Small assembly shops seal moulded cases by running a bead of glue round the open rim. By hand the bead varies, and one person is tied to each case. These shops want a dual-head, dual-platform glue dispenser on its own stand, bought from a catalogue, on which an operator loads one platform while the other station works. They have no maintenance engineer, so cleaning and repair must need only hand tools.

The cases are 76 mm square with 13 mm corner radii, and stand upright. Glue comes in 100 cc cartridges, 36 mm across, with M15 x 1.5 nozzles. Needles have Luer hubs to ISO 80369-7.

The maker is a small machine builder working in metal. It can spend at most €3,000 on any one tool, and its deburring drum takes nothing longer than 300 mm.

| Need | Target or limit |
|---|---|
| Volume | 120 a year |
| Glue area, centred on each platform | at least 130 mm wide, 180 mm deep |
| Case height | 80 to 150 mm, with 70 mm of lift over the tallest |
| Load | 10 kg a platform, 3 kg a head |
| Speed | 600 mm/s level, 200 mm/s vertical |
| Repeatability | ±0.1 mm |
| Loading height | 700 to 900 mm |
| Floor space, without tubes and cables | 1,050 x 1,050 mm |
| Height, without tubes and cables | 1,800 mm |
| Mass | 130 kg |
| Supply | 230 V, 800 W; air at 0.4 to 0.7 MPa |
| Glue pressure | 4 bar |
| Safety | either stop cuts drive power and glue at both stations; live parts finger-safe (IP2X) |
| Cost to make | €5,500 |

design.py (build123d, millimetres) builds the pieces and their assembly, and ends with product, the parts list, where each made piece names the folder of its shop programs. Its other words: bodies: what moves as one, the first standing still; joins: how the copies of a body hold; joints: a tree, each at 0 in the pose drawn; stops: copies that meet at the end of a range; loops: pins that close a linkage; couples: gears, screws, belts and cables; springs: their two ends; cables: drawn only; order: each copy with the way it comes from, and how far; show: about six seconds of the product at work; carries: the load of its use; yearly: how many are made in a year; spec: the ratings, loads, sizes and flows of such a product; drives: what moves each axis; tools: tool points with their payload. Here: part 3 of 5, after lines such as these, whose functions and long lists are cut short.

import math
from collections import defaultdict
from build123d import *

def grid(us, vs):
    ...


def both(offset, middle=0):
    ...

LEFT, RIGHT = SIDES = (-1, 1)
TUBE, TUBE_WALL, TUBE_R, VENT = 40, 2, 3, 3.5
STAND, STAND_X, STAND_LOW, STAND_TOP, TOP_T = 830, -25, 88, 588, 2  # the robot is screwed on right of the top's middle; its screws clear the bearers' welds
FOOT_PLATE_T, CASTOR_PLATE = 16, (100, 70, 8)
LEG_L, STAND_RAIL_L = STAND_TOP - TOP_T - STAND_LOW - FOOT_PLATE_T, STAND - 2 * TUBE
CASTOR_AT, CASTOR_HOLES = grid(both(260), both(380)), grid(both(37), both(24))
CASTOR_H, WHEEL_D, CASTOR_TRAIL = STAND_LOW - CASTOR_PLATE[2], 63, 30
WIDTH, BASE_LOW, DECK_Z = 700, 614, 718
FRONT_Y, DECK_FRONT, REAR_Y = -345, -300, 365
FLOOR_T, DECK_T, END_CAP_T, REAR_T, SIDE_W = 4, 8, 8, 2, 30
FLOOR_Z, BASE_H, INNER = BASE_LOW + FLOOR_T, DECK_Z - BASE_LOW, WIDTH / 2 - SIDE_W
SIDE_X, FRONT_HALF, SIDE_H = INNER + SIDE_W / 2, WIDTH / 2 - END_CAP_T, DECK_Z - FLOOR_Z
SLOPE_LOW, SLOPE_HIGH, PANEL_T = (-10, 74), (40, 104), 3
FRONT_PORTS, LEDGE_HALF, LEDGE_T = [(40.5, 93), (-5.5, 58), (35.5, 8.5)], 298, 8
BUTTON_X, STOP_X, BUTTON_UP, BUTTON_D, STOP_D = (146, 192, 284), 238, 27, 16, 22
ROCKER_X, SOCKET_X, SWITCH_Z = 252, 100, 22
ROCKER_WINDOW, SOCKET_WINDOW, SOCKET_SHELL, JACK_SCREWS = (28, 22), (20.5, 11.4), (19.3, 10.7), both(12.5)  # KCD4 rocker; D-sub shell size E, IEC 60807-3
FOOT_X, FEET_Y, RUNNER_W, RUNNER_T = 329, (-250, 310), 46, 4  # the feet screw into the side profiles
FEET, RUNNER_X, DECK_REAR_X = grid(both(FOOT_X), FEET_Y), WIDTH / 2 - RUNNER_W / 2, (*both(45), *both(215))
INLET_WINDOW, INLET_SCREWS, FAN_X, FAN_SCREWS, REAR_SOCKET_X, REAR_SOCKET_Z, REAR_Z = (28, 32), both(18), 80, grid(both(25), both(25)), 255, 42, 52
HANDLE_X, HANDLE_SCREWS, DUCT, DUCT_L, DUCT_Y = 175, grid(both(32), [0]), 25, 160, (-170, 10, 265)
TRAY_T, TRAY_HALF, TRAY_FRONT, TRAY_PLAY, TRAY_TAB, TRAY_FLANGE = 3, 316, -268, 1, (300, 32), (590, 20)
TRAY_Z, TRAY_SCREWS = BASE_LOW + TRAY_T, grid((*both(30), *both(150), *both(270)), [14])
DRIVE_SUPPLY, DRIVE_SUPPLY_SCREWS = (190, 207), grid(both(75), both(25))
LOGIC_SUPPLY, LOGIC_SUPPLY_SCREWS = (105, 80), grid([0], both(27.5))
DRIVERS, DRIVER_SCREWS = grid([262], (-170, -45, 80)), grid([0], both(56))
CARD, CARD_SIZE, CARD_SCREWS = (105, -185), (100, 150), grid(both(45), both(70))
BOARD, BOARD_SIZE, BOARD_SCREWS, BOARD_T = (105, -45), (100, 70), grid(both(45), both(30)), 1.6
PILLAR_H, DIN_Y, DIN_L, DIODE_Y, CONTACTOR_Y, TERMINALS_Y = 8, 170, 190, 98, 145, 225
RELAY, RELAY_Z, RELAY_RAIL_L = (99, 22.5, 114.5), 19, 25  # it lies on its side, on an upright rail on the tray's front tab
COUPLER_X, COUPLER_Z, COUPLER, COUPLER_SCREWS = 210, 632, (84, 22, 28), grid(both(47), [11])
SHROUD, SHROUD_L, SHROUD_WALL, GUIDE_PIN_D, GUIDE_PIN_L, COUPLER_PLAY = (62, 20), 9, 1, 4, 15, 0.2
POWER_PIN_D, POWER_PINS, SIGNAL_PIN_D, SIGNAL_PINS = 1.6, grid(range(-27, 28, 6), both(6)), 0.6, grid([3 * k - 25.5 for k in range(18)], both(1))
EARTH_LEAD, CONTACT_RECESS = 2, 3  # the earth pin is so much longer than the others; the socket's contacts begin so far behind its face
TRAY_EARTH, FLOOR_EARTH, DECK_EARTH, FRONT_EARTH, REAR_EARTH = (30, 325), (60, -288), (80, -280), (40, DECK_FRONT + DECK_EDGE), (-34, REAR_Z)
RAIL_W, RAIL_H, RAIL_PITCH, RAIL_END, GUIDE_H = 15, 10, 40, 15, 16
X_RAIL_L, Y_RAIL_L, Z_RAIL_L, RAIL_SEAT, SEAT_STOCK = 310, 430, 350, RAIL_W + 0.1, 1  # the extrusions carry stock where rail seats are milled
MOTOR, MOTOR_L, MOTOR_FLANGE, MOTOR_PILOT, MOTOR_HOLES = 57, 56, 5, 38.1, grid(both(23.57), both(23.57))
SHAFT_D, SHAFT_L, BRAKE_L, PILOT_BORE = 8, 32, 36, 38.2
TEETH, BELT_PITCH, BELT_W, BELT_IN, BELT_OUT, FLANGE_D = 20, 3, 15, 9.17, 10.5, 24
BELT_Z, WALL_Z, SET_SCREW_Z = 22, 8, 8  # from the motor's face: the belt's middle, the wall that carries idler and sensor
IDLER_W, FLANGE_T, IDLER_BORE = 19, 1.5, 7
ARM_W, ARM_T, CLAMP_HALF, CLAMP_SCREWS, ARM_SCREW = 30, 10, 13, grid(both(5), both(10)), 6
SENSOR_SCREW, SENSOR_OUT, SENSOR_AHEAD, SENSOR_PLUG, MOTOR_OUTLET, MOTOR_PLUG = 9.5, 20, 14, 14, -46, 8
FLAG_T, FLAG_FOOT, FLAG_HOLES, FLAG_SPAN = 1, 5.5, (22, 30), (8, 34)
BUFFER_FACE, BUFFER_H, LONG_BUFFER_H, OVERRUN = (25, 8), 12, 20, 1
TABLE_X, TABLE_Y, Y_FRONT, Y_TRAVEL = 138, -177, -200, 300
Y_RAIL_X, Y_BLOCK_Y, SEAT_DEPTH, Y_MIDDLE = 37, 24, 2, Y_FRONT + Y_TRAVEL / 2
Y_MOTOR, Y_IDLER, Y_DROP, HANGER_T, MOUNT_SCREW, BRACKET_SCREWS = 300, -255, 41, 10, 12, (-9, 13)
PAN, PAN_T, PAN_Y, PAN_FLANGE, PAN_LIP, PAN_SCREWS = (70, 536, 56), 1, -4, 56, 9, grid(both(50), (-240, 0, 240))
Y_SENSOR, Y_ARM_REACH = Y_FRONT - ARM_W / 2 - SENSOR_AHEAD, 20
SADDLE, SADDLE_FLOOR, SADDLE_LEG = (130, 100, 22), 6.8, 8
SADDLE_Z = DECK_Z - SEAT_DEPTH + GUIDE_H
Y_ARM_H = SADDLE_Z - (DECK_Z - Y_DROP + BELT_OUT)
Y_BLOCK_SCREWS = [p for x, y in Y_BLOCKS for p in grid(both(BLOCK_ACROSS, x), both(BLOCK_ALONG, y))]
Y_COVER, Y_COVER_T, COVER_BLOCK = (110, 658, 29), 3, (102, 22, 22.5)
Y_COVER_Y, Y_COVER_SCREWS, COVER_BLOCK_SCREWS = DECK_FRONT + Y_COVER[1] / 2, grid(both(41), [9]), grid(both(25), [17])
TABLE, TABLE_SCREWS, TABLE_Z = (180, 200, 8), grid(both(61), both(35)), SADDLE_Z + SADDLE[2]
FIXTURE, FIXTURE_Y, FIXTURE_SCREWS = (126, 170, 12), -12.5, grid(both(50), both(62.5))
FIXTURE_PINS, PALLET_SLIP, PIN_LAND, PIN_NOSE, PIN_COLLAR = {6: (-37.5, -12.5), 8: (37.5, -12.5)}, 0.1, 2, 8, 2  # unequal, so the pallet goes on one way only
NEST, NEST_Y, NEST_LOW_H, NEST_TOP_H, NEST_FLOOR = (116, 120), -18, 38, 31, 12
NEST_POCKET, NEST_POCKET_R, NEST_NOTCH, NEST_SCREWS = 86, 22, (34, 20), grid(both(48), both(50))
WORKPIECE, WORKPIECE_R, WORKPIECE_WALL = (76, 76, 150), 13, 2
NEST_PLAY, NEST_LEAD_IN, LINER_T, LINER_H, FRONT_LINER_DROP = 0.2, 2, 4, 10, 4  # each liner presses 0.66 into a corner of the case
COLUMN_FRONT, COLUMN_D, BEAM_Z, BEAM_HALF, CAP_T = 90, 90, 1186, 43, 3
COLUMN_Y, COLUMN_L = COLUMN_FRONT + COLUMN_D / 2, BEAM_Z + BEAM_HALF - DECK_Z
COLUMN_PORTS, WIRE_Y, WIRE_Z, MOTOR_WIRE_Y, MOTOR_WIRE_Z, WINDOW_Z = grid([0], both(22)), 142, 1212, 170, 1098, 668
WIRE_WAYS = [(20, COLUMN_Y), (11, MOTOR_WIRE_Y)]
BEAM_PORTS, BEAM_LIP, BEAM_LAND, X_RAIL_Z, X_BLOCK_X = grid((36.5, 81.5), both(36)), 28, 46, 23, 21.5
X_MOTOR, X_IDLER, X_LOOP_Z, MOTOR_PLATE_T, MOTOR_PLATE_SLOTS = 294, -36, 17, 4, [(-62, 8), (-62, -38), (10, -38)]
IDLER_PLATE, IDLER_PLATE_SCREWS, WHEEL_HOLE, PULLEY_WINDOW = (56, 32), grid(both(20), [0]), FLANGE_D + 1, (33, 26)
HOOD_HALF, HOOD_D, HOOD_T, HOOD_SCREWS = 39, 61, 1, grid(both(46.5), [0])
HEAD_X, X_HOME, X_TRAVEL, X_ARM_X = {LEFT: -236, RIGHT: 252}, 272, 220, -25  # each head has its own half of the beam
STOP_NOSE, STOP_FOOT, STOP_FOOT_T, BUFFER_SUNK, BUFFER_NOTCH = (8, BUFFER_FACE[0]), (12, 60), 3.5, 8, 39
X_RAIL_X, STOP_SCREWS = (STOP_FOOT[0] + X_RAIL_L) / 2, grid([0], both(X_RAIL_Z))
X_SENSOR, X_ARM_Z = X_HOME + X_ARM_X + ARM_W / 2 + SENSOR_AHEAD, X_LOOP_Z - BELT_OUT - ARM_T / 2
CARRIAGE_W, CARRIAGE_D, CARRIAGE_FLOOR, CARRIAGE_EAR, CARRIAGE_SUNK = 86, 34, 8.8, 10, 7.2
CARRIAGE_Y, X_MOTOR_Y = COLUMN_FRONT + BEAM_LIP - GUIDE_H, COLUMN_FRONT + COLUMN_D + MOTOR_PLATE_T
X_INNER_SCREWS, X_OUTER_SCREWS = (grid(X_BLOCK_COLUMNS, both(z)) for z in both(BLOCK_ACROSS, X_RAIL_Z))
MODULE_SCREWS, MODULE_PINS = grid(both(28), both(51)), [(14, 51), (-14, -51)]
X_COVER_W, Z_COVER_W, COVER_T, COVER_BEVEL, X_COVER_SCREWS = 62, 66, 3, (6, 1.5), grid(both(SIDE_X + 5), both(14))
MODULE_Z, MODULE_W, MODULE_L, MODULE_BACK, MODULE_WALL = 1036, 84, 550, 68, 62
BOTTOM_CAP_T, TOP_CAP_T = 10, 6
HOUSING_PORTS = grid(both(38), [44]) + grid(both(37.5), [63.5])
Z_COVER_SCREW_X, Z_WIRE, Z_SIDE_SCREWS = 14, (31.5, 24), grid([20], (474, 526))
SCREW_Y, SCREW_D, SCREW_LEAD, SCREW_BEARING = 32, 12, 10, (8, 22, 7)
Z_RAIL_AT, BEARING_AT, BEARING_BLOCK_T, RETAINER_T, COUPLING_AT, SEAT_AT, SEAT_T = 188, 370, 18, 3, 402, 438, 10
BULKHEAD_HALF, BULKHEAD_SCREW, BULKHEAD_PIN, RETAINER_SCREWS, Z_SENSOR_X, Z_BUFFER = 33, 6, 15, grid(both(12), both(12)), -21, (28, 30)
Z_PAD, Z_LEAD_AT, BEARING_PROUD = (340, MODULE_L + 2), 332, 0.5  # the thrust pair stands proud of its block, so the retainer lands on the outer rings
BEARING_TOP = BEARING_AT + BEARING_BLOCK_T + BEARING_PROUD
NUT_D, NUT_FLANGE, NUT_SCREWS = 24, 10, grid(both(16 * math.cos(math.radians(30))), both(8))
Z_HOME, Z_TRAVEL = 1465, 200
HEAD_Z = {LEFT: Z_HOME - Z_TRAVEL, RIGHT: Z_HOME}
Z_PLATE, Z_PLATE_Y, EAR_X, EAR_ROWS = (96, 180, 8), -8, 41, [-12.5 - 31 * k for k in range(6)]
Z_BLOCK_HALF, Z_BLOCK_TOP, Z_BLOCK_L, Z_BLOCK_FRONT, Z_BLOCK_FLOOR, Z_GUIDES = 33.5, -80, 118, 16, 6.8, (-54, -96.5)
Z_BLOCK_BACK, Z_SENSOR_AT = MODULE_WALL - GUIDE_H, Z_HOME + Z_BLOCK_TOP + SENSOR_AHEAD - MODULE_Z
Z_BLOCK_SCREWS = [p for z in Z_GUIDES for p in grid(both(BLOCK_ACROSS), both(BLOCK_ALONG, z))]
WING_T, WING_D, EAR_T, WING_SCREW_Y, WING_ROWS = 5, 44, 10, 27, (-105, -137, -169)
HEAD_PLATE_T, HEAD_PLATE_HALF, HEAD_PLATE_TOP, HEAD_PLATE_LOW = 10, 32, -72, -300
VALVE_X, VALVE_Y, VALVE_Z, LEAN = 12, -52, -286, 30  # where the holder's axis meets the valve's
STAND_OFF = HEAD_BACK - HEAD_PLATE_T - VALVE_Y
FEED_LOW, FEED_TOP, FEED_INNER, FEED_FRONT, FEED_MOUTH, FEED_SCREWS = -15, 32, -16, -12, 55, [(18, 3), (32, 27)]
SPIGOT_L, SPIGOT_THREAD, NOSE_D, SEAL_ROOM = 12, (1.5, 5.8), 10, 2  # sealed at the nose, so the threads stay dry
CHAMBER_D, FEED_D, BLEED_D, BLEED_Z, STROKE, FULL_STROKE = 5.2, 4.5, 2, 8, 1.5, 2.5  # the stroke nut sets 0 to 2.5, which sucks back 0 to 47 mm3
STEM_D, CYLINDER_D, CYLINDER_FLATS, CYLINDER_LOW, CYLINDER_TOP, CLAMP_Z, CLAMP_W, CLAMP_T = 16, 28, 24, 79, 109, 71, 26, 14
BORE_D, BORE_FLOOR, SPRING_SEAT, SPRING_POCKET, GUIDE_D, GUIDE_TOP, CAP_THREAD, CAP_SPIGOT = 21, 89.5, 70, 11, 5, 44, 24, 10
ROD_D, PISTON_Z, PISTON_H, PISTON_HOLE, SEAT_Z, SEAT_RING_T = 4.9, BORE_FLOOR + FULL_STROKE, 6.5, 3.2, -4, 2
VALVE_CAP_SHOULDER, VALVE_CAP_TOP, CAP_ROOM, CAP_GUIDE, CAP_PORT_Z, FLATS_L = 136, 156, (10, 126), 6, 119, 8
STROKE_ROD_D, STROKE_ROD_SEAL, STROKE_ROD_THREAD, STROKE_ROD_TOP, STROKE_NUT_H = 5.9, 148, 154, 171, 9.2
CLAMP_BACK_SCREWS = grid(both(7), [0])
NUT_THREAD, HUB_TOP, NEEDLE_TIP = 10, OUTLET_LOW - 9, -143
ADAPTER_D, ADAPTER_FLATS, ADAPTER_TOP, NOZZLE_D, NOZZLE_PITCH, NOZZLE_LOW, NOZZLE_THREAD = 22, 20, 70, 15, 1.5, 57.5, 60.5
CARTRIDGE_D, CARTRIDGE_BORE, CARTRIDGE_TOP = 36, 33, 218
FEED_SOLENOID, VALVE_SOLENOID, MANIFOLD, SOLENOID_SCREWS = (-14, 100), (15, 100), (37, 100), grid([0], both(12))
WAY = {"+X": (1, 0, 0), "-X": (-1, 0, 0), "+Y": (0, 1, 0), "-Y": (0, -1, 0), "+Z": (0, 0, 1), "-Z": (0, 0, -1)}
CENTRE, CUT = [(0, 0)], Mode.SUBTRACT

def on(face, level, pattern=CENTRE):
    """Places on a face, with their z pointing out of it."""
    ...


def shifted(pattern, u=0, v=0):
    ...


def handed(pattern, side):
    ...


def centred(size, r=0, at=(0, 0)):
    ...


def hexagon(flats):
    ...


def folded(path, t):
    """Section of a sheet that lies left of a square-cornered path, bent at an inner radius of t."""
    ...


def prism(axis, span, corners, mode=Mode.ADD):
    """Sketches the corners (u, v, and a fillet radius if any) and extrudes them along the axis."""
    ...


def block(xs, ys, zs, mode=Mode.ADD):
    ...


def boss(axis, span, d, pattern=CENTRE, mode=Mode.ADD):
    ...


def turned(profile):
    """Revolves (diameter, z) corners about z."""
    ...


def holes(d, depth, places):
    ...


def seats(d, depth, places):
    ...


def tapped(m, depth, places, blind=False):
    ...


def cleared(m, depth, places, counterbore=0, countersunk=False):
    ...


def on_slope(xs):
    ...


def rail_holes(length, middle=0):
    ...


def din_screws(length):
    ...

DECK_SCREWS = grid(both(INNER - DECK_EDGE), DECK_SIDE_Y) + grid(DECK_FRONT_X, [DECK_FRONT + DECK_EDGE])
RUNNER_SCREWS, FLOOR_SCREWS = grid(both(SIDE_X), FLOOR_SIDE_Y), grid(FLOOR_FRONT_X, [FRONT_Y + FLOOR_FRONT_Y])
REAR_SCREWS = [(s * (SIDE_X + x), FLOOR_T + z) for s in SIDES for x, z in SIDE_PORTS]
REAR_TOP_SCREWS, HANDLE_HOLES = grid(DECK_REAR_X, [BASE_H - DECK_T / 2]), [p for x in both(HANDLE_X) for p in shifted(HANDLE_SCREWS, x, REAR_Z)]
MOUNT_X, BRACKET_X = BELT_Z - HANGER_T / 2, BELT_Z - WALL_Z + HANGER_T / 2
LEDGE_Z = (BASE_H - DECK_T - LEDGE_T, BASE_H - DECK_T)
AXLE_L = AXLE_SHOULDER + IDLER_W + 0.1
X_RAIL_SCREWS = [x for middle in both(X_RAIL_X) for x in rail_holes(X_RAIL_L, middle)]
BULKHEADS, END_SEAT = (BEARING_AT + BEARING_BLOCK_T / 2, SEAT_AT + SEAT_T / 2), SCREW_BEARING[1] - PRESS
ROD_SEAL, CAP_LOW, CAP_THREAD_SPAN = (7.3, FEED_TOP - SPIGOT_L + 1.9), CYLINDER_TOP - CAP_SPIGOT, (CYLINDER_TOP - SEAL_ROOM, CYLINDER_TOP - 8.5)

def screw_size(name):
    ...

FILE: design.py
def make_motion_card():
    with BuildPart() as card:
        prism("Z", (0, BOARD_T), centred(CARD_SIZE))
        for size, at in [((9, 120), (-43, 0)), ((9, 120), (43, 0)), ((60, 9), (0, -68)), ((60, 9), (0, 68))]:
            prism("Z", (BOARD_T, 12), centred(size, 0, at))
        for y in both(22):
            prism("Z", (BOARD_T, 3.2), centred((22, 22), 0, (0, y)))
        holes(3.2, BOARD_T, on("-Z", 0, CARD_SCREWS))
    return card.part


def make_pillar(h=PILLAR_H):
    with BuildPart() as pillar:
        prism("Z", (0, h), hexagon(5))
        boss("Z", (-4, 0), 3)
        tapped(3, h - 2, on("+Z", h))
    return pillar.part


def make_din_rail(length):
    with BuildPart() as rail:  # EN 60715, 35 x 7.5
        prism("Y", both(length / 2), folded([(-17.5, 6.5), (-13.5, 6.5), (-13.5, 0), (13.5, 0), (13.5, 6.5), (17.5, 6.5)], 1))
        cleared(4, 1, on("-Z", 0, din_screws(length)))
    return rail.part


def make_drawer_connector(male):
    (w, d, h), middle = COUPLER, COUPLER_Z - (FLOOR_Z if male else TRAY_Z)
    guides, power, signals = (shifted(pattern, 0, middle) for pattern in (grid(both(w / 2 - 5), [0]), POWER_PINS, SIGNAL_PINS))

    def shroud(offset):
        return centred([size + 2 * offset for size in SHROUD], 2 + offset, (0, middle))

    with BuildPart() as half:  # it mates toward -y; the guide pins and the earth contact lead
        block(both(w / 2), (0, d), (0, h))
        block(both(w / 2 + 10), (0, d), (0, 3))
        cleared(3, 3, on("-Z", 0, COUPLER_SCREWS))
        if male:
            prism("Y", (-SHROUD_L, 0), shroud(0))
            prism("Y", (-SHROUD_L, 0), shroud(-SHROUD_WALL), CUT)
            boss("Y", (-GUIDE_PIN_L, 0), GUIDE_PIN_D, guides)
            boss("Y", (-SHROUD_L, 0), POWER_PIN_D, power[-1:])  # earth
            boss("Y", (EARTH_LEAD - SHROUD_L, 0), POWER_PIN_D, power[:-1])
            boss("Y", (EARTH_LEAD - SHROUD_L, 0), SIGNAL_PIN_D, signals)
        else:  # each contact lies in a hole of its own in the insulator: IP2X, IEC 60529
            prism("Y", (0, SHROUD_L), shroud(COUPLER_PLAY), CUT)
            prism("Y", (0, SHROUD_L), shroud(-SHROUD_WALL - COUPLER_PLAY))
            seats(GUIDE_PIN_D + COUPLER_PLAY, GUIDE_PIN_L, on("-Y", 0, guides))
            holes(POWER_PIN_D + 2 * COUPLER_PLAY, SHROUD_L, on("-Y", 0, power))
            holes(SIGNAL_PIN_D + 2 * COUPLER_PLAY, SHROUD_L, on("-Y", 0, signals))
    return half.part


def make_cable_duct():
    with BuildPart() as duct:
        prism("X", both(DUCT_L / 2), folded([(-3, DUCT), (-DUCT / 2, DUCT), (-DUCT / 2, 0), (DUCT / 2, 0), (DUCT / 2, DUCT), (3, DUCT)], 1.2))
    return duct.part


def make_handle():
    x = HANDLE_SCREWS[1][0]
    with BuildPart() as handle:
        prism("Y", both(4), [(-x - 4, 0), (-x - 4, 32, 12), (x + 4, 32, 12), (x + 4, 0), (x - 4, 0), (x - 4, 24, 4), (4 - x, 24, 4), (4 - x, 0)])
        tapped(4, 10, on("-Z", 0, HANDLE_SCREWS))
    return handle.part


def make_manifold():
    with BuildPart() as manifold:
        prism("Z", (0, 16), centred((12, 40), 2))
        tapped(3, 6, on("-Z", 0, SOLENOID_SCREWS))
    return manifold.part


def make_air_elbow():
    with BuildPart() as elbow:
        boss("Z", (-4, 0), 5)
        prism("Z", (0, 4), hexagon(8))
        boss("Z", (4, 15), 10)
        boss("Y", (0, 16), 9, [(0, 9.5)])
        boss("Z", (-4, 10), 2.5, mode=CUT)
        boss("Y", (0, 16), 3, [(0, 9.5)], CUT)
    return elbow.part


def make_air_inlet():
    with BuildPart() as fitting:  # push-in, for the 8 mm supply tube
        prism("Z", (0, 5), hexagon(15))
        turned([(8, 5), (14, 5), (14, 16), (11, 16), (11, 17.5), (14, 17.5), (14, 19), (8, 19)])
    return fitting.part


def make_line_connector(d, length, lead):
    """A keyed plug in its socket, in the run of a cable."""
    half = [(lead, length / 2), (lead + 2, length / 2), (d - 1, length / 4), (d, length / 4), (d, 0.3), (d - 1, 0.3)]
    with BuildPart() as pair:
        turned(half + [(size, -z) for size, z in reversed(half)])
    return pair.part


def make_din_unit(w, d, h):
    with BuildPart() as unit:
        block(both(w / 2), both(d / 2), (4, 0.7 * h))
        block(both(w / 4), both(d / 2), (4, h))
        block(both(17.55), both(d / 2), (6.45, 7.5), CUT)
        block(both(17), both(d / 2), (4, 6.45), CUT)
    return unit.part

def make_inlet():
    with BuildPart() as inlet:
        prism("Z", (-24, 0), centred((INLET_WINDOW[0] - 0.5, INLET_WINDOW[1] - 0.5), 1))
        prism("Z", (0, 3), centred((44, 36), 5))
        prism("Z", (-14, 3), [(-12, -3), (12, -3), (12, 8), (7, 13), (-7, 13), (-12, 8)], CUT)
        prism("Z", (2, 3), centred((22, 8), 0, (0, -10)), CUT)
        for at in ((-7, 3), (0, 7), (7, 3)):
            prism("Z", (-14, -1), centred((2, 4), 0, at))
        cleared(3, 3, on("-Z", 0, grid(INLET_SCREWS, [0])))
    return inlet.part


def make_fan():
    with BuildPart() as fan:
        prism("Z", (0, 15), centred((60, 60), 4))
        boss("Z", (0, 15), 57, mode=CUT)
        boss("Z", (1, 14), 26)
        with Locations((0, 0, 7.5)), PolarLocations(20.5, 7):
            Box(17, 12, 1, rotation=(50, 0, 0))
        tapped(4, 15, on("-Z", 0, FAN_SCREWS))
    return fan.part


def make_needle():
    with BuildPart() as needle:
        turned([(4.39, HUB_TOP), (7.8, HUB_TOP), (7.8, HUB_TOP - 1.5), (6.7, HUB_TOP - 1.5), (5.5, HUB_TOP - 13), (2.4, HUB_TOP - 18), (2.4, NEEDLE_TIP),
                (1.8, NEEDLE_TIP), (1.8, HUB_TOP - 11), (3.91, HUB_TOP - 8)])
    return needle.part


def make_cartridge():
    with BuildPart() as barrel:
        turned([(5, NOZZLE_LOW), (12, NOZZLE_LOW), (12, NOZZLE_THREAD), (NOZZLE_D, NOZZLE_THREAD + 1), (NOZZLE_D, ADAPTER_TOP + 1), (20, ADAPTER_TOP + 1), (CARTRIDGE_D, 78),
                (CARTRIDGE_D, CARTRIDGE_TOP), (CARTRIDGE_BORE, CARTRIDGE_TOP), (CARTRIDGE_BORE, 79), (5, 72)])
    return barrel.part


def make_cartridge_piston():
    with BuildPart() as piston:
        turned([(0, 180), (5, 180), (CARTRIDGE_BORE, 187), (CARTRIDGE_BORE, 205), (CARTRIDGE_BORE - 2, 205), (CARTRIDGE_BORE - 2, 188), (0, 182)])
    return piston.part


def make_level_sensor():
    with BuildPart() as sensor:
        boss("Z", both(4), CARTRIDGE_D + 3)
        block((CARTRIDGE_D / 2, 28), (-12, -2), (-7, 4))
        boss("Z", both(8), CARTRIDGE_D, mode=CUT)
    return sensor.part


def make_nest_liner():
    outer, inner = NEST_POCKET_R, NEST_POCKET_R - LINER_T
    with BuildPart() as liner:  # bevelled to lead the case in
        with BuildSketch(Plane.XZ):
            Polygon((inner, -LINER_H), (outer, -LINER_H), (outer, 0), (inner + 1.5, 0), (inner, -4), align=None)
        revolve(axis=Axis.Z, revolution_arc=90)
    return liner.part


def make_workpiece():
    with BuildPart() as case:
        prism("Z", (0, WORKPIECE[2]), centred(WORKPIECE, WORKPIECE_R))
        prism("Z", (WORKPIECE_WALL, WORKPIECE[2]), centred([v - 2 * WORKPIECE_WALL for v in WORKPIECE], WORKPIECE_R - WORKPIECE_WALL), CUT)
    return case.part


def make_controller_foot():
    with BuildPart() as foot:
        turned([(0, -8), (15.1, -8), (18, 0), (0, 0)])
    return foot.part


# ---- Assembly: each step places its copies and gives them to a body
PLACES, BODIES = defaultdict(list), defaultdict(list, frame=[])
JOINS, JOINTS, COUPLES, DRIVES, LOOPS, STOPS, SPRINGS, TOOLS = ([] for _ in range(8))
NUMBER = {LEFT: 1, RIGHT: 2}
UP, DOWN, FORE, AFT = WAY["+Z"], WAY["-Z"], WAY["-Y"], WAY["+Y"]
HERE, OVER, ROUND = Location(), Rot(0, 180, 0), Rot(0, 0, 180)


def frame(origin, x, z):
    return Plane(origin, WAY[x], WAY[z]).location


def spot(place, *local):
    return [round(v, 3) for v in (place * Pos(*local or (0, 0, 0))).position]


def aim(place, way="+Z"):
    return [round(v, 6) for v in (place * Pos(WAY[way])).position - place.position]


def within(place, places):
    return [place * p for p in places]


def left_turned(side, turn):
    return turn if side == LEFT else HERE


def copies(name, places, body="frame"):
    places = places if isinstance(places, list) else [places]
    names = [f"{name}-{len(PLACES[name]) + k + 1}" for k in range(len(places))]
    PLACES[name] += places
    BODIES[body] += names
    return names


def last(name, back=0):
    return f"{name}-{len(PLACES[name]) - back}"


def step(names, way=UP, travel=60):
    return {"put": names, "from": list(way), "travel": travel}


def put(name, places, way=UP, travel=60, body="frame", join=None):
    names = copies(name, places, body)
    if join:
        JOINS.extend([n, last(join[1]), join[0]] for n in names)
    return step(names, way, travel)


def screws(name, place, places=(HERE,), body="frame"):
    """Screws of drives, slides and heads, and the poppet, go in with medium threadlocker; the stroke rod takes the strong grade."""
    places = within(place, places)
    return put(name, places, aim(places[0]), screw_size(name)[1] + 2, body)


def group(name, steps, way=UP, travel=100, path=None):
    return [{"group": name, "steps": steps}, {"put": ["@" + name], "path": path} if path else step(["@" + name], way, travel)]


def joint(name, kind, parent, at, axis, **more):
    JOINTS.append({"name": name, "type": kind, "on": parent, "moves": name, "at": list(at), "axis": list(axis), **more})


def stand():
    middle, corner = Pos(STAND_X, 0, 0), (STAND - TUBE) / 2
    corners = [middle * Pos(x, y) for x, y in grid(both(corner), both(corner))]
    legs = copies("Stand leg", [c * Pos(0, 0, STAND_LOW + FOOT_PLATE_T + LEG_L / 2) for c in corners])
    spans = [(0, 1, frame((-corner, 0, 0), "+X", "+Y")), (0, 2, frame((0, -corner, 0), "-Y", "+X")),
             (1, 3, frame((0, corner, 0), "-Y", "+X")), (2, 3, frame((corner, 0, 0), "+X", "+Y"))]
    steps, low_rails = [step(legs[:1])], []
    for k, (a, b, place) in enumerate(spans):  # MIG welded in a jig
        rails = copies("Stand rail", [middle * Pos(0, 0, z) * place for z in (STAND_LOW + TUBE / 2, STAND_TOP - TOP_T - TUBE / 2)])
        JOINS.extend([rail, legs[n], "weld"] for rail in rails for n in (a, b))
        low_rails.append(rails[0])
        steps += [step(rails, place.position.normalized())] + ([step([legs[b]], DOWN, 520)] if k < 3 else [])
    plates = copies("Foot plate", [c * Pos(0, 0, STAND_LOW) for c in corners])
    pads = copies("Castor plate", [middle * Pos(x, y, CASTOR_H) for x, y in CASTOR_AT])
    JOINS.extend([plate, leg, "weld"] for plate, leg in zip(plates, legs))
    JOINS.extend([pad, low_rails[1 if y < 0 else 2], "weld"] for pad, (x, y) in zip(pads, CASTOR_AT))
    bearers = copies("Stand bearer", [middle * frame((0, y, STAND_TOP - TOP_T - TUBE / 2), "-Y", "+X") for y in FEET_Y])  # under the robot's feet
    JOINS.extend([bearer, f"Stand rail-{k}", "weld"] for bearer in bearers for k in (2, 8))
    steps += [step(plates + pads, DOWN), step(bearers), put("Stand top", middle * Pos(0, 0, STAND_TOP - TOP_T))]
    JOINS.extend(["Stand top-1", rail, "weld"] for rail in [f"Stand rail-{k}" for k in (2, 4, 6, 8)] + bearers)
    for x, y in CASTOR_AT:
        at = middle * Pos(x, y, CASTOR_H)
        steps += [step(copies("Castor fork", at) + copies("Castor wheel", at * frame((CASTOR_TRAIL, 0, WHEEL_D / 2 - CASTOR_H), "+X", "+Y")), DOWN),
                  screws("Cap screw M6x10", at, on("-Z", -2.5, CASTOR_HOLES))]
    for k, c in enumerate(corners):
        steps += group(f"foot {k + 1}", [put("Levelling foot", c), put("Nut M16", c * Pos(0, 0, STAND_LOW - 8))], DOWN, 50)
    return group("stand", steps)


def buffers(places, body, seat):
    """They are roughened, given a primer and bonded with two-part polyurethane adhesive."""
    return [put("Buffer", place, aim(place), BUFFER_H, body, ("glue", seat)) for place in places]


def long_buffers(places, body):
    return [put("Long buffer", place, aim(place), 6, body) for place in places]


def bushes(d, wall, places, seat, body="frame"):
    return put(f"Cable bush {d}x{wall}", places, aim(places[0]), wall + 2, body, ("press", seat))


def home_sensor(place, body="frame"):
    """Its plug lies toward the place's x."""
    names = copies("Home sensor", place, body) + copies("Sensor plug", place * frame((3.5, 0, 2.5), "+Y", "+X"), body)
    return [step(names, aim(place), 20), screws("Button screw M3x6", place, on("+Z", 3, grid([0], both(SENSOR_SCREW))), body)]


def home_flag(place, body):
    return [put("Home flag", place, aim(place, "-X"), 20, body), screws("Button screw M3x5", place, on("-X", -FLAG_T, grid([-FLAG_FOOT], FLAG_HOLES)), body)]


def motor_socket(drive, lead):
    return drive * Rot(0, 0, lead) * frame((MOTOR / 2 + 2, 0, MOTOR_OUTLET), "+Y", "+X")


def belt_motor(axis, drive, lead, screw):
    """drive: z along the motor's shaft from its face, x toward the idler, y toward the clamped strand."""
    rotor = axis + " rotor"
    names = copies("Motor", drive * Rot(0, 0, lead)) + copies("Motor rotor", drive, rotor) + copies("Motor plug", motor_socket(drive, lead))
    steps = [step(names), put("Pulley", drive, aim(drive), 40, rotor), screws("Set screw M4x5", drive, on("-X", -SHAFT_D / 2 - 4.5, [(0, SET_SCREW_Z)]), rotor)]
    joint(rotor, "hinge", "frame", spot(drive), aim(drive))
    # 0.6 N m at 600 rpm, 1.2 N m holding; the cards ramp at 3 m/s2, which takes 43 N on X and 49 N on Y at full load
    DRIVES.append({"joint": axis, "by": [last("Motor"), last("Motor rotor")], "rated": 60, "peak": 125, "speed": 600})
    return [*group(axis + " pulley", steps, aim(drive, "-Z")), screws(screw, drive, on("-Z", -MOTOR_FLANGE, MOTOR_HOLES))]


def belt_idler(axis, at, axle):
    body, end = axis + " idler", at * Pos(0, 0, WALL_Z + AXLE_L)
    names = copies("Idler", at, body) + copies("Idler inner rings", at * Pos(0, 0, BELT_Z - IDLER_W / 2))
    joint(body, "hinge", "frame", spot(at, 0, 0, BELT_Z), aim(at))
    return [put(axle, at * Pos(0, 0, WALL_Z)), step(names, aim(at), 30), put("Washer M4", end, aim(at), 10), screws("Button screw M4x8", end * Pos(0, 0, 0.8))]


def belt_clamp(axis, drive, along):
    at = drive * frame((along, BELT_OUT, BELT_Z), "+X", "-Y")
    inward = [3 * v for v in aim(at)]
    return [{"put": copies("Belt clamp", at, axis), "path": [inward, [40 * v for v in aim(drive)]]}, screws("Cap screw M3x10", at, on("+Z", 5, CLAMP_SCREWS), axis)]


def belt_couples(axis, drive, belt, way):
    ratio = -360 / (TEETH * BELT_PITCH) * Vector(aim(drive, "+X")).dot(Vector(WAY[way]))
    COUPLES.extend([{"follows": axis + " rotor", "drive": axis, "ratio": ratio, "between": [last("Pulley"), last("Belt clamp")], "belt": last(belt)},
                    {"follows": axis + " idler", "drive": axis + " rotor", "ratio": 1, "between": [last("Idler"), last("Pulley")], "belt": last(belt)}])


def y_drive(side):
    return frame((side * TABLE_X + BELT_Z, Y_MOTOR, DECK_Z - Y_DROP), "-Y", "-X")


def y_sensor(side):
    return y_drive(side) * Pos(Y_MOTOR - Y_SENSOR, SENSOR_OUT, WALL_Z)


def y_axis(side):
    axis, x, drive, span, along = f"y{NUMBER[side]}", side * TABLE_X, y_drive(side), Y_MOTOR - Y_IDLER, Y_MOTOR - TABLE_Y
    saddle, seat, deck, pan = Pos(x, TABLE_Y, SADDLE_Z), DECK_Z - SEAT_DEPTH, Pos(x, 0, DECK_Z), Pos(x, PAN_Y, DECK_Z - DECK_T)
    joint(axis, "slide", "frame", spot(saddle), AFT, range=[Y_FRONT - TABLE_Y, Y_FRONT + Y_TRAVEL - TABLE_Y])
    steps = []
    for rail in both(Y_RAIL_X, x):
        steps += [put("Y rail", frame((rail, Y_MIDDLE, seat), "+Y", "+Z")),
                  screws("Cap screw M3x10", HERE, on("+Z", seat + 5.5, grid([rail], rail_holes(Y_RAIL_L, Y_MIDDLE)))),
                  *[put("Guide block", frame((rail, y, seat), "+Y", "+Z"), FORE, 140, axis) for y in both(-Y_BLOCK_Y, TABLE_Y)]]
    ends = [frame((x + (CLAMP_HALF - Y_ARM_REACH) / 2, y, DECK_Z - DECK_T / 2), "+X", face) for face, y in zip(("-Y", "+Y"), both(ARM_W / 2, TABLE_Y))]
    steps += group(axis + " arm", [put("Y belt arm", saddle * Pos(0, 0, -Y_ARM_H), body=axis),
                                   *home_flag(drive * Pos(along + ARM_W / 2, SENSOR_OUT, WALL_Z) * ROUND, axis),
                                   *buffers(ends, axis, "Y belt arm"),
                                   put("Saddle", saddle, body=axis), screws("Button screw M4x12", saddle, on("+Z", SADDLE_FLOOR, grid([0], both(ARM_SCREW))), axis)])
    steps += [screws("Cap screw M3x10", saddle, on("+Z", SADDLE_FLOOR, Y_BLOCK_SCREWS), axis),
              *group(axis + " motor", [put("Y motor mount", Pos(drive.position)), *belt_motor(axis, drive, 180, "Cap screw M4x12")], DOWN),
              screws("Cap screw M4x16", deck, on("+Z", 0, grid([MOUNT_X], both(MOUNT_SCREW, Y_MOTOR)))),
              *group(axis + " bracket", [put("Y idler bracket", Pos(spot(drive, span, 0, WALL_Z - HANGER_T))), *home_sensor(y_sensor(side))], DOWN),
              screws("Countersunk screw M4x16", deck, on("+Z", 0, [(BRACKET_X, Y_IDLER + y) for y in BRACKET_SCREWS])),
              # The loose idler is laid in the belt; both go on sideways, the belt over the pulley's nose, and the motor is then drawn back
              *group(axis + " belt", [*belt_idler(axis, drive * Pos(span, 0), "Y idler axle"),
                                      {"put": copies("Y belt", drive * Pos(span / 2, 0, BELT_Z)), "in_place": "wound"}], aim(drive), 30),
              screws("Cap screw M4x16", drive, on("-Z", WALL_Z - HANGER_T, [(span, 0)])), *belt_clamp(axis, drive, along),
              put("Drip pan", pan, DOWN), screws("Button screw M3x6", pan, on("-Z", -PAN_T, PAN_SCREWS))]
    belt_couples(axis, drive, "Y belt", "+Y")
    for turn in (HERE, ROUND):
        at = Pos(x, Y_COVER_Y, DECK_Z) * turn * Pos(0, Y_COVER_T - Y_COVER[1] / 2)
        steps += [put("Cover block", at), screws("Cap screw M4x16", at, on("-Z", -DECK_T, COVER_BLOCK_SCREWS))]
    return steps


def nutted(name, nut, place, panel, extra=None):
    names = copies(name, place) + (copies(extra, place) if extra else [])
    return [step(names, aim(place), 70), put(nut, place * Pos(0, 0, -panel) * OVER, aim(place, "-Z"), 45)]


def earthed(face, level, at):
    """A tag on a screw of its own, on a spot that is masked in anodising."""
    place = on(face, level, [at])[0]
    return [put("Earth tag", place, WAY[face], 10), screws("Button screw M4x6", place * Pos(0, 0, 1))]


FRONT = Pos(0, FRONT_Y, BASE_LOW)


def front_panel():
    steps = [put("Front profile", FRONT), *earthed("-Z", BASE_LOW + LEDGE_Z[0], FRONT_EARTH)]
    for side in SIDES:
        for place in within(FRONT, on_slope([side * x for x in BUTTON_X])):
            steps += nutted("Push button", "Panel nut M16", place, PANEL_T)
        steps += nutted("Stop button", "Panel nut M22", FRONT * on_slope([side * STOP_X])[0], PANEL_T, "Stop mushroom")
        rocker, socket = (FRONT * frame((side * x, 0, SWITCH_Z), "+X", "-Y") for x in (ROCKER_X, SOCKET_X))
        steps += [step(copies("Power switch", rocker) + copies("Power rocker", rocker), FORE), put("Pendant socket", socket, FORE),
                  put("Jack post", within(socket, on("+Z", 1, grid(JACK_SCREWS, [0]))), FORE, 10)]
        JOINS.append([last("Power switch"), "Front profile-1", "snap"])
    return steps


def pillared(name, at, pattern):
    return [put("Pillar", [at * Pos(p) for p in pattern], travel=10), put(name, at * Pos(0, 0, PILLAR_H)), screws("Button screw M3x6", at, on("+Z", PILLAR_H + BOARD_T, pattern))]


RELAY_PLACE = frame((0, TRAY_FRONT + TRAY_T, BASE_LOW + RELAY_Z), "+X", "+Y")


def drawer_connector(name, place):
    return [put(name, place), screws("Button screw M3x6", place, on("+Z", 3, COUPLER_SCREWS))]


def electrics():
    """The drawer is wired and tested on the bench."""
    rail, rear = Pos(0, DIN_Y, TRAY_Z), Pos(0, REAR_Y + REAR_T, BASE_LOW)
    steps = [put("Electrics tray", Pos(0, 0, BASE_LOW)), put("Relay rail", RELAY_PLACE, AFT), screws("Button screw M4x6", RELAY_PLACE, on("+Z", 1, din_screws(RELAY_RAIL_L))),
             put("Safety relay", RELAY_PLACE, AFT, 20, join=("snap", "Relay rail")),
             put("DIN rail", rail), screws("Button screw M4x6", rail, on("+Z", 1, din_screws(DIN_L))), *earthed("+Z", TRAY_Z, TRAY_EARTH),
             *[put(name, Pos(0, y, TRAY_Z), join=("snap", "DIN rail")) for name, y in (("Diode module", DIODE_Y), ("Contactor", CONTACTOR_Y), ("Terminal block", TERMINALS_Y))]]
    for side in SIDES:
        drive, logic, card, board, *drivers = (Pos(side * x, y, TRAY_Z) for x, y in (DRIVE_SUPPLY, LOGIC_SUPPLY, CARD, BOARD, *DRIVERS))
        turn = left_turned(side, ROUND)
        steps += [put("Drive supply", drive * turn), screws("Button screw M4x8", drive, on("-Z", -TRAY_T, DRIVE_SUPPLY_SCREWS)),
                  put("Logic supply", logic * turn), screws("Button screw M3x8", logic, on("-Z", -TRAY_T, LOGIC_SUPPLY_SCREWS)),
                  put("Stepper driver", [at * turn for at in drivers]),
                  screws("Button screw M4x6", HERE, [at * p for at in drivers for p in on("+Z", 3, DRIVER_SCREWS)]),
                  *pillared("Motion card", card, CARD_SCREWS), *pillared("Interface board", board, BOARD_SCREWS),
                  *drawer_connector("Drawer socket", Pos(side * COUPLER_X, TRAY_FRONT, TRAY_Z))]
    steps += [*group("rear panel", rear_panel(), AFT), screws("Button screw M4x6", rear, on("+Y", 0, TRAY_SCREWS))]
    return [*group("electrics", steps, path=[[0, REAR_Y - TRAY_FRONT + 20, 0]]), screws("Button screw M4x10", rear, on("+Y", 0, REAR_SCREWS)),
            screws("Button screw M3x8", rear, on("+Y", 0, REAR_TOP_SCREWS))]


def floor():
    steps = [put("Floor", Pos(0, 0, BASE_LOW)), *earthed("+Z", FLOOR_Z, FLOOR_EARTH),
             *[s for x in both(COUPLER_X) for s in drawer_connector("Drawer plug", Pos(x, TRAY_FRONT - TRAY_PLAY, FLOOR_Z) * ROUND)]]
    return [*group("floor", steps, DOWN), screws("Button screw M4x10", HERE, on("-Z", BASE_LOW, FLOOR_SCREWS)),
            put("Runner", [Pos(s * RUNNER_X, 0, BASE_LOW - RUNNER_T / 2) * left_turned(s, OVER) for s in SIDES], DOWN),
            screws("Button screw M4x16", HERE, on("-Z", BASE_LOW - RUNNER_T, RUNNER_SCREWS)), put("Rubber foot", on("-Z", BASE_LOW - RUNNER_T, FEET), DOWN)]


def rear_panel():
    panel = Pos(0, REAR_Y, BASE_LOW)
    inlet, fan = panel * frame((0, REAR_T, REAR_Z), "-X", "+Y"), panel * frame((FAN_X, 0, REAR_Z), "+X", "-Y")
    return [put("Rear panel", panel), put("Mains inlet", inlet, AFT), screws("Button screw M3x8", inlet, on("+Z", 3, grid(INLET_SCREWS, [0]))),
            put("Nut M3", within(inlet, on("-Z", -REAR_T, grid(INLET_SCREWS, [0]))), FORE, 30), screws("Button screw M4x8", panel, on("+Y", REAR_T, [REAR_EARTH])),
            *[put(name, within(panel, on("-Y", y, [REAR_EARTH])), FORE, 10) for name, y in (("Earth tag", 0), ("Nut M4", -1))],
            put("Fan", fan, FORE), screws("Button screw M4x10", fan, on("-Z", -REAR_T, FAN_SCREWS)),
            put("Handle", [panel * frame((x, REAR_T, REAR_Z), "+X", "+Y") for x in both(HANDLE_X)], AFT), screws("Button screw M4x10", panel, on("-Y", 0, HANDLE_HOLES)),
            *[s for place in within(panel, on("+Y", REAR_T, grid(both(REAR_SOCKET_X), [REAR_SOCKET_Z]))) for s in nutted("Rear socket", "Panel nut M16", place, REAR_T, "Rear plug")]]


def x_half(side):
    return Pos(0, 0, BEAM_Z) * left_turned(side, OVER)


def x_drive(side):
    return x_half(side) * frame((X_MOTOR, X_MOTOR_Y, X_LOOP_Z), "-X", "-Y")


def x_sensor(side):
    return x_drive(side) * Pos(X_MOTOR - X_SENSOR, SENSOR_OUT, WALL_Z) * ROUND


def x_belt(side):
    """Belt and arm go in at the beam's end. The idler comes through the back into the slack loop, then the pulley's nose, and the motor is drawn outward."""
    axis, half, drive, span, arm = f"x{NUMBER[side]}", x_half(side), x_drive(side), X_MOTOR - X_IDLER, abs(HEAD_X[side]) + X_ARM_X
    plate, idler = half * Pos(X_MOTOR, X_MOTOR_Y, X_LOOP_Z), drive * Pos(span, 0)
    steps = [*group(axis + " belt", [put("X belt arm", half * Pos(arm, CARRIAGE_Y, X_ARM_Z), body=axis), put("X belt", drive * Pos(span / 2, 0, BELT_Z), aim(drive, "+Y")),
                                     *belt_clamp(axis, drive, X_MOTOR - arm), *home_flag(drive * Pos(X_MOTOR - arm - ARM_W / 2, SENSOR_OUT, WALL_Z), axis)], (side, 0, 0), 400),
             *home_sensor(x_sensor(side)),
             *group(axis + " idler", [*belt_idler(axis, idler, "X idler axle"), put("X idler plate", idler, AFT), screws("Button screw M4x12", idler, on("-Z", 0))], AFT),
             screws("Button screw M4x8", idler, on("-Z", 0, IDLER_PLATE_SCREWS)),
             *group(axis + " motor", [put("X motor plate", plate), *belt_motor(axis, drive, 90 * side, "Cap screw M4x8")], AFT),
             screws("Button screw M4x8", plate, on("+Y", 0, MOTOR_PLATE_SLOTS)),
             put("Motor hood", plate, AFT, 80), screws("Button screw M3x4", plate, on("+Y", HOOD_T, HOOD_SCREWS))]
    belt_couples(axis, drive, "X belt", "+X")
    return steps


def x_carriage(side):
    axis, at = f"x{NUMBER[side]}", x_half(side) * Pos(abs(HEAD_X[side]), CARRIAGE_Y, 0)
    joint(axis, "slide", "frame", spot(at), WAY["+X"], range=sorted(side * x - HEAD_X[side] for x in (X_HOME, X_HOME - X_TRAVEL)))
    ends = within(at, [frame((x, -CARRIAGE_FLOOR / 2, 0), "+Z", face) for face, x in zip(("-X", "+X"), both(CARRIAGE_W / 2 - BUFFER_SUNK))])
    return [*group(axis + " carriage", [put("X carriage", at, body=axis), *buffers(ends, axis, "X carriage"),
                                        put("Dowel 6x12", within(at, on("+Y", -CARRIAGE_D - 5, MODULE_PINS)), FORE, 20, axis, ("press", "X carriage"))], FORE),
            screws("Button screw M3x12", at, on("-Y", -CARRIAGE_FLOOR, X_INNER_SCREWS), axis), screws("Cap screw M3x30", at, on("-Y", CARRIAGE_SUNK - CARRIAGE_D, X_OUTER_SCREWS), axis),
            screws("Button screw M4x16", at, on("-Y", -CARRIAGE_FLOOR, grid(both(ARM_SCREW, X_ARM_X), [X_ARM_Z])), axis)]


def gantry():
    lip = COLUMN_FRONT + BEAM_LIP
    stop = Pos(0, lip, BEAM_Z)
    steps = [put("Beam", Pos(0, COLUMN_FRONT, BEAM_Z)), bushes(20, 6, on("+Z", BEAM_Z + BEAM_LAND, [(0, WIRE_Y + 1)]), "Beam"), *x_belt(LEFT), *x_belt(RIGHT),
             put("Centre stop", stop, FORE), screws("Cap screw M4x16", stop, on("-Y", -RAIL_H, STOP_SCREWS))]
    for z in both(X_RAIL_Z, BEAM_Z):
        steps += [put("X rail", [frame((x, lip, z), "+X", "-Y") for x in both(X_RAIL_X)], FORE), screws("Cap screw M3x10", HERE, on("-Y", lip - 5.5, grid(X_RAIL_SCREWS, [z]))),
                  *[put("Guide block", frame((HEAD_X[s] + s * x, lip, z), "+X", "-Y"), (s, 0, 0), 150, f"x{NUMBER[s]}") for s in SIDES for x in both(X_BLOCK_X)]]
    for side, name, face, inward in ((LEFT, "Left column", "-X", "+X"), (RIGHT, "Right column", "+X", "-X")):
        at = Pos(side * SIDE_X, COLUMN_Y, DECK_Z)
        post = [put(name, at), bushes(17, 4, on(inward, side * INNER, [(WIRE_Y, WIRE_Z - 2)]), name), bushes(11, 3, on("+Y", COLUMN_FRONT + COLUMN_D, [(side * SIDE_X, MOTOR_WIRE_Z)]), name)]
        steps += [*x_carriage(side), *group(name.lower(), post, WAY[face]), screws("Cap screw M6x20", HERE, on(face, side * (INNER + 4), shifted(BEAM_PORTS, COLUMN_FRONT, BEAM_Z))),
                  put("Column cap", at * Pos(0, 0, COLUMN_L)), put("Low-head bolt", within(at, on("+Z", COLUMN_L + CAP_T, COLUMN_PORTS)), UP, 18)]
    cover = Pos(0, COLUMN_FRONT - COVER_T, BEAM_Z)
    return steps + [put("X cover", cover, FORE), screws("Button screw M3x6", cover, on("-Y", 0, X_COVER_SCREWS))]


def base_side(side, name):
    inward, outward = ("-X", "+X")[::side]
    return group(name.lower(), [put(name, Pos(side * SIDE_X, 0, FLOOR_Z)), bushes(20, 3, on(inward, side * INNER, [(y, WINDOW_Z) for _, y in WIRE_WAYS]), name),
                                *[bushes(d, 6, on("+Z", DECK_Z, [(side * SIDE_X, y)]), name) for d, y in WIRE_WAYS],
                                put("Cable duct", [frame((side * INNER, y, WINDOW_Z), "+Y", inward) for y in DUCT_Y], WAY[inward], join=("glue", name))], WAY[outward])


def chassis():
    steps = [put("Deck", Pos(0, 0, DECK_Z)), *base_side(LEFT, "Left side profile"), *base_side(RIGHT, "Right side profile"),
             *group("front panel", front_panel(), FORE), screws("Countersunk screw M5x16", HERE, on("+Z", DECK_Z, DECK_SCREWS))]
    for side, face in zip(SIDES, ("-X", "+X")):
        steps += [put("End cap", FRONT * Pos(side * (FRONT_HALF + END_CAP_T / 2), 0), WAY[face]), screws("Button screw M4x16", FRONT, on(face, side * WIDTH / 2, FRONT_PORTS)), *y_axis(side)]
    bolts = [p for x in both(SIDE_X) for p in shifted(COLUMN_PORTS, x, COLUMN_Y)]
    return steps + [*group("gantry", gantry()), put("Cap screw M8x25", on("-Z", DECK_Z - 6, bolts), DOWN, 125), *earthed("-Z", DECK_Z - DECK_T, DECK_EARTH), *floor()]


def platform(side):
    axis, cover, table = f"y{NUMBER[side]}", Pos(side * TABLE_X, Y_COVER_Y, DECK_Z), Pos(side * TABLE_X, TABLE_Y, TABLE_Z)
    fixture = table * Pos(0, FIXTURE_Y, TABLE[2])
    pallet = fixture * Pos(0, 0, FIXTURE[2])
    nest = pallet * Pos(0, NEST_Y, FIXTURE[2])
    corner = NEST_POCKET / 2 - NEST_POCKET_R
    liners = [nest * Rot(0, 0, 90 * k) * Pos(corner, corner, NEST_LOW_H + NEST_TOP_H - FRONT_LINER_DROP * (k > 1)) for k in range(4)]
    steps = [put("Y cover", cover), *[screws("Button screw M3x8", cover, on(face, y, Y_COVER_SCREWS)) for face, y in zip(("-Y", "+Y"), both(Y_COVER[1] / 2))],
             put("Table", table, body=axis), screws("Cap screw M4x12", table, on("+Z", TABLE[2] - 4.5, TABLE_SCREWS), axis),
             *[put(f"Locating pin {d}", fixture * Pos(*at, -TABLE[2]), body=axis, join=("press", "Table")) for d, at in FIXTURE_PINS.items()],
             put("Fixture plate", fixture, body=axis), screws("Countersunk screw M5x16", fixture, on("+Z", FIXTURE[2] - 3, FIXTURE_SCREWS), axis),
             *group(axis + " nest", [put("Pallet", pallet, body=axis, join=("rests", "Fixture plate")), put("Nest base", nest, body=axis),
                                     put("Nest top", nest * Pos(0, 0, NEST_LOW_H), body=axis), screws("Cap screw M5x55", nest, on("-Z", -6, NEST_SCREWS), axis),
                                     put("Nest liner", liners, body=axis, join=("glue", "Nest top"))])]
    if side == LEFT:
        steps.append(put("Workpiece", nest * Pos(0, 0, NEST_FLOOR), UP, 70, axis, ("rests", "Nest base")))
    return steps


def bearing(name, place, body, rotor):
    return step(copies(name + " outer", place, body) + copies(name + " inner", place, rotor))


def bulkhead_fixings(module, z, body):
    return [put("Dowel 6x12", within(module, on("-Y", MODULE_BACK, grid(both(BULKHEAD_PIN), [z]))), AFT, 20, body, ("press", "Z housing")),
            screws("Cap screw M4x16", module, on("+Y", MODULE_BACK, grid(both(BULKHEAD_SCREW), [z])), body)]


def z_motor_socket(side):
    return Pos(HEAD_X[side], 0, MODULE_Z) * frame((Z_WIRE[0], Z_WIRE[1] + 4, SEAT_AT + SEAT_T + 6 - MOTOR_OUTLET), "-Y", "+Z")

def z_module(side):
    body, axis, rotor = f"x{NUMBER[side]}", f"z{NUMBER[side]}", f"z{NUMBER[side]} rotor"
    module, slide = Pos(HEAD_X[side], 0, MODULE_Z), Pos(HEAD_X[side], 0, HEAD_Z[side])
    line, carrier = module * Pos(0, SCREW_Y), slide * Pos(0, 0, Z_BLOCK_TOP)
    nut, bearings, motor = carrier * Pos(0, SCREW_Y), line * Pos(0, 0, BEARING_TOP), line * frame((0, 0, SEAT_AT + SEAT_T), "+X", "-Z")
    joint(axis, "slide", body, spot(nut), UP, range=[Z_HOME - Z_TRAVEL - HEAD_Z[side], Z_HOME - HEAD_Z[side]])
    joint(rotor, "hinge", body, spot(motor), UP)
    wings = [put("Z block", carrier, body=axis), *home_flag(carrier * frame((Z_SENSOR_X, MODULE_WALL, 0), "-Z", "-Y"), axis)]
    for s, face in zip(SIDES, ("-X", "+X")):
        wings += [put("Z wing", slide * Pos(s * Z_BLOCK_HALF, Z_PLATE_Y, -Z_PLATE[1] / 2) * left_turned(s, OVER), WAY[face], body=axis),
                  screws("Countersunk screw M4x12", slide, on(face, s * (Z_BLOCK_HALF + WING_T), grid([WING_SCREW_Y], WING_ROWS)), axis)]
    steps = [put("Z housing", module, body=body), *home_sensor(module * frame((Z_SENSOR_X, MODULE_WALL, Z_SENSOR_AT), "-Z", "-Y"), body),
             put("Z rail", module * frame((0, MODULE_WALL, Z_RAIL_AT), "+Z", "-Y"), FORE, 80, body),
             screws("Cap screw M3x10", module, on("-Y", MODULE_WALL - 5.5, grid([0], rail_holes(Z_RAIL_L, Z_RAIL_AT))), body),
             *[put("Guide block", carrier * frame((0, MODULE_WALL, z), "+Z", "-Y"), DOWN, Z_RAIL_L, axis) for z in Z_GUIDES],
             *group(axis + " slide", wings, FORE), screws("Cap screw M3x10", carrier, on("-Y", Z_BLOCK_BACK - Z_BLOCK_FLOOR, Z_BLOCK_SCREWS), axis),
             step(copies("Ball screw", line, rotor) + copies("Ball nut", nut, axis), UP, MODULE_L), screws("Cap screw M4x20", nut, on("+Z", NUT_FLANGE, NUT_SCREWS), axis),
             *group(axis + " bearings", [put("Bearing block", line * Pos(0, 0, BEARING_AT), body=body),
                                         *[bearing("Thrust bearing", bearings * Pos(0, 0, -k * SCREW_BEARING[2]), body, rotor) for k in (2, 1)],
                                         put("Bearing retainer", bearings, body=body), screws("Button screw M3x10", bearings, on("+Z", RETAINER_T, RETAINER_SCREWS), body),
                                         *long_buffers(within(module, on("-Z", BEARING_AT, [Z_BUFFER])), body)], UP, 200),
             *bulkhead_fixings(module, BULKHEADS[0], body),
             put("Locknut", bearings, UP, 160, rotor), put("Coupling", line * Pos(0, 0, COUPLING_AT), UP, 150, rotor, ("clamp", "Ball screw")),
             put("Z motor seat", line * Pos(0, 0, SEAT_AT), FORE, 70, body), *bulkhead_fixings(module, BULKHEADS[1], body),
             step(copies("Brake motor", motor, body) + copies("Brake motor rotor", motor, rotor) + copies("Brake motor plug", z_motor_socket(side), body), UP, 140),
             screws("Cap screw M4x12", motor, on("-Z", -MOTOR_FLANGE, MOTOR_HOLES), body),
             *group(axis + " foot", [put("Z bottom cap", module, body=body), bearing("End bearing", line * Pos(0, 0, BOTTOM_CAP_T - SCREW_BEARING[2]), body, rotor),
                                     *long_buffers(within(module, on("+Z", BOTTOM_CAP_T, [Z_BUFFER])), body)], DOWN),
             screws("Button screw M4x20", module, on("-Z", 0, HOUSING_PORTS), body),
             put("Z top cap", module * Pos(0, 0, MODULE_L - TOP_CAP_T), body=body), screws("Button screw M4x16", module, on("+Z", MODULE_L, HOUSING_PORTS), body),
             screws("Button screw M3x5", module, on("-X", -MODULE_W / 2, Z_SIDE_SCREWS), body),
             bushes(7.5, 6, within(module, on("+Z", MODULE_L, [Z_WIRE])), "Z top cap", body),
             bushes(7.5, 6, within(module, on("+Y", MODULE_BACK, [(Z_SENSOR_X, Z_LEAD_AT)])), "Z housing", body), put("Z cover", module, FORE, body=body),
             screws("Button screw M3x8", module, on("-Y", 0, grid(both(Z_COVER_SCREW_X), (BOTTOM_CAP_T / 2, MODULE_L - TOP_CAP_T / 2))), body)]
    JOINS.append([last("Coupling"), last("Brake motor rotor"), "clamp"])
    JOINS.append([last("End bearing outer"), last("Z bottom cap"), "press"])  # its inner ring floats on the journal; retainer and locknut clamp the thrust pair
    COUPLES.append({"follows": rotor, "drive": axis, "ratio": -360 / SCREW_LEAD, "between": [last("Ball screw"), last("Ball nut")], "unit": True})
    DRIVES.append({"joint": axis, "by": [last("Brake motor"), last("Brake motor rotor")], "rated": 200, "peak": 670, "speed": 200, "brake": True})  # 0.36 N m at 1200 rpm
    return [*group(axis + " module", steps, FORE), screws("Cap screw M5x16", module, on("+Y", MODULE_BACK + CARRIAGE_EAR, shifted(MODULE_SCREWS, 0, BEAM_Z - MODULE_Z)), body)]


def valve_place(side):
    return Pos(HEAD_X[side] + side * VALVE_X, VALVE_Y, HEAD_Z[side] + VALVE_Z)


def holder_place(side):
    return valve_place(side) * Rot(0, side * LEAN, 0)


def sealed(name, place, body, rings, way, travel=40, more=()):
    """A piece with its O-rings, (bore, z) each, fitted with a film of PFPE grease before it goes in."""
    steps = [put(name, place, body=body), *[{"put": copies(f"O-ring {bore}", place * Pos(0, 0, z), body), "in_place": "opened"} for bore, z in rings], *more]
    return group(f"{last(name)} with seals", steps, way, travel)


def air_elbow(side):
    return valve_place(side) * frame((0, -CYLINDER_D / 2, CAP_PORT_Z), "+X", "-Y")


def valve(side):
    """For cleaning it comes apart from the front: outlet and poppet below, then the barrel up through its clamp, then the feed block off its dowels."""
    body, rod, at = f"z{NUMBER[side]}", f"valve{NUMBER[side]}", valve_place(side)
    feed, bleed = ("Left feed block", "Right feed block")[side > 0], at * left_turned(side, ROUND) * on("-X", FEED_INNER, [(0, BLEED_Z)])[0]
    ring, nut = SEAL_ROOM / 2, at * Pos(0, 0, VALVE_CAP_TOP + STROKE)
    steps = [put(feed, at, FORE, body=body), screws("Cap screw M4x45", at, on("-Y", FEED_FRONT, handed(FEED_SCREWS, side)), body),
             put("Seal washer", bleed, aim(bleed), 10, body), put("Thumb screw", bleed * Pos(0, 0, 0.8), aim(bleed), 10, body),
             put("Valve clamp", at * Pos(0, 0, CLAMP_Z) * left_turned(side, OVER), FORE, body=body),
             *sealed("Valve barrel", at, body, [(4.5, ROD_SEAL[1] - 0.75), (10, FEED_TOP - SPIGOT_L + ring)], UP, 70),
             screws("Cap screw M4x20", at, on("+Y", STAND_OFF + HEAD_PLATE_T, shifted(CLAMP_BACK_SCREWS, 0, CLAMP_Z)), body),
             put("Thumb screw", at * left_turned(side, ROUND) * on("-X", -STEM_D / 2 - 5.95, [(0, CLAMP_Z)])[0], aim(bleed), 10, body),
             put("Valve spring", at * Pos(0, 0, SPRING_SEAT), body=body),
             *sealed("Valve piston", at * Pos(0, 0, PISTON_Z), rod, [(18, 3)], UP, 130,
                     [put("Valve rod", at, DOWN, 20, rod), *sealed("Stroke rod", at, rod, [(3.5, STROKE_ROD_SEAL)], UP)]),
             put("Valve seat", at * Pos(0, 0, SEAT_Z), DOWN, 20, body), put("Poppet", at * Pos(0, 0, SEAT_Z), DOWN, 20, rod),
             *sealed("Valve cap", at, body, [(22, CYLINDER_TOP - ring)], UP, 80), put("Air elbow", air_elbow(side), FORE, 10, body),
             put("Stroke nut", nut, UP, 20, rod), put("Thin nut M4", nut * Pos(0, 0, STROKE_NUT_H), UP, 10, rod),
             *sealed("Valve outlet", at, body, [(10, SEAT_Z - ring)], DOWN), put("Needle", at, DOWN, 20, body), put("Needle nut", at, DOWN, 130, body)]
    joint(rod, "slide", body, spot(at, 0, 0, PISTON_Z), DOWN, range=[0, STROKE])
    STOPS.extend([{"joint": rod, "at": 0, "between": [last("Poppet"), last("Valve seat")]}, {"joint": rod, "at": STROKE, "between": [last("Stroke nut"), last("Valve cap")]}])
    SPRINGS.append({"copy": last("Valve spring"), "from": [body, spot(at, 0, 0, SPRING_SEAT)], "to": [rod, spot(at, 0, 0, PISTON_Z)]})
    DRIVES.append({"joint": rod, "by": [last("Valve barrel"), last("Valve piston")], "rated": 125, "peak": 215, "speed": 100})  # air at 0.4 and 0.7 MPa opens it; the spring shuts it
    TOOLS.append({"on": last("Needle"), "at": spot(at, 0, 0, NEEDLE_TIP), "payload_kg": 3})
    return steps
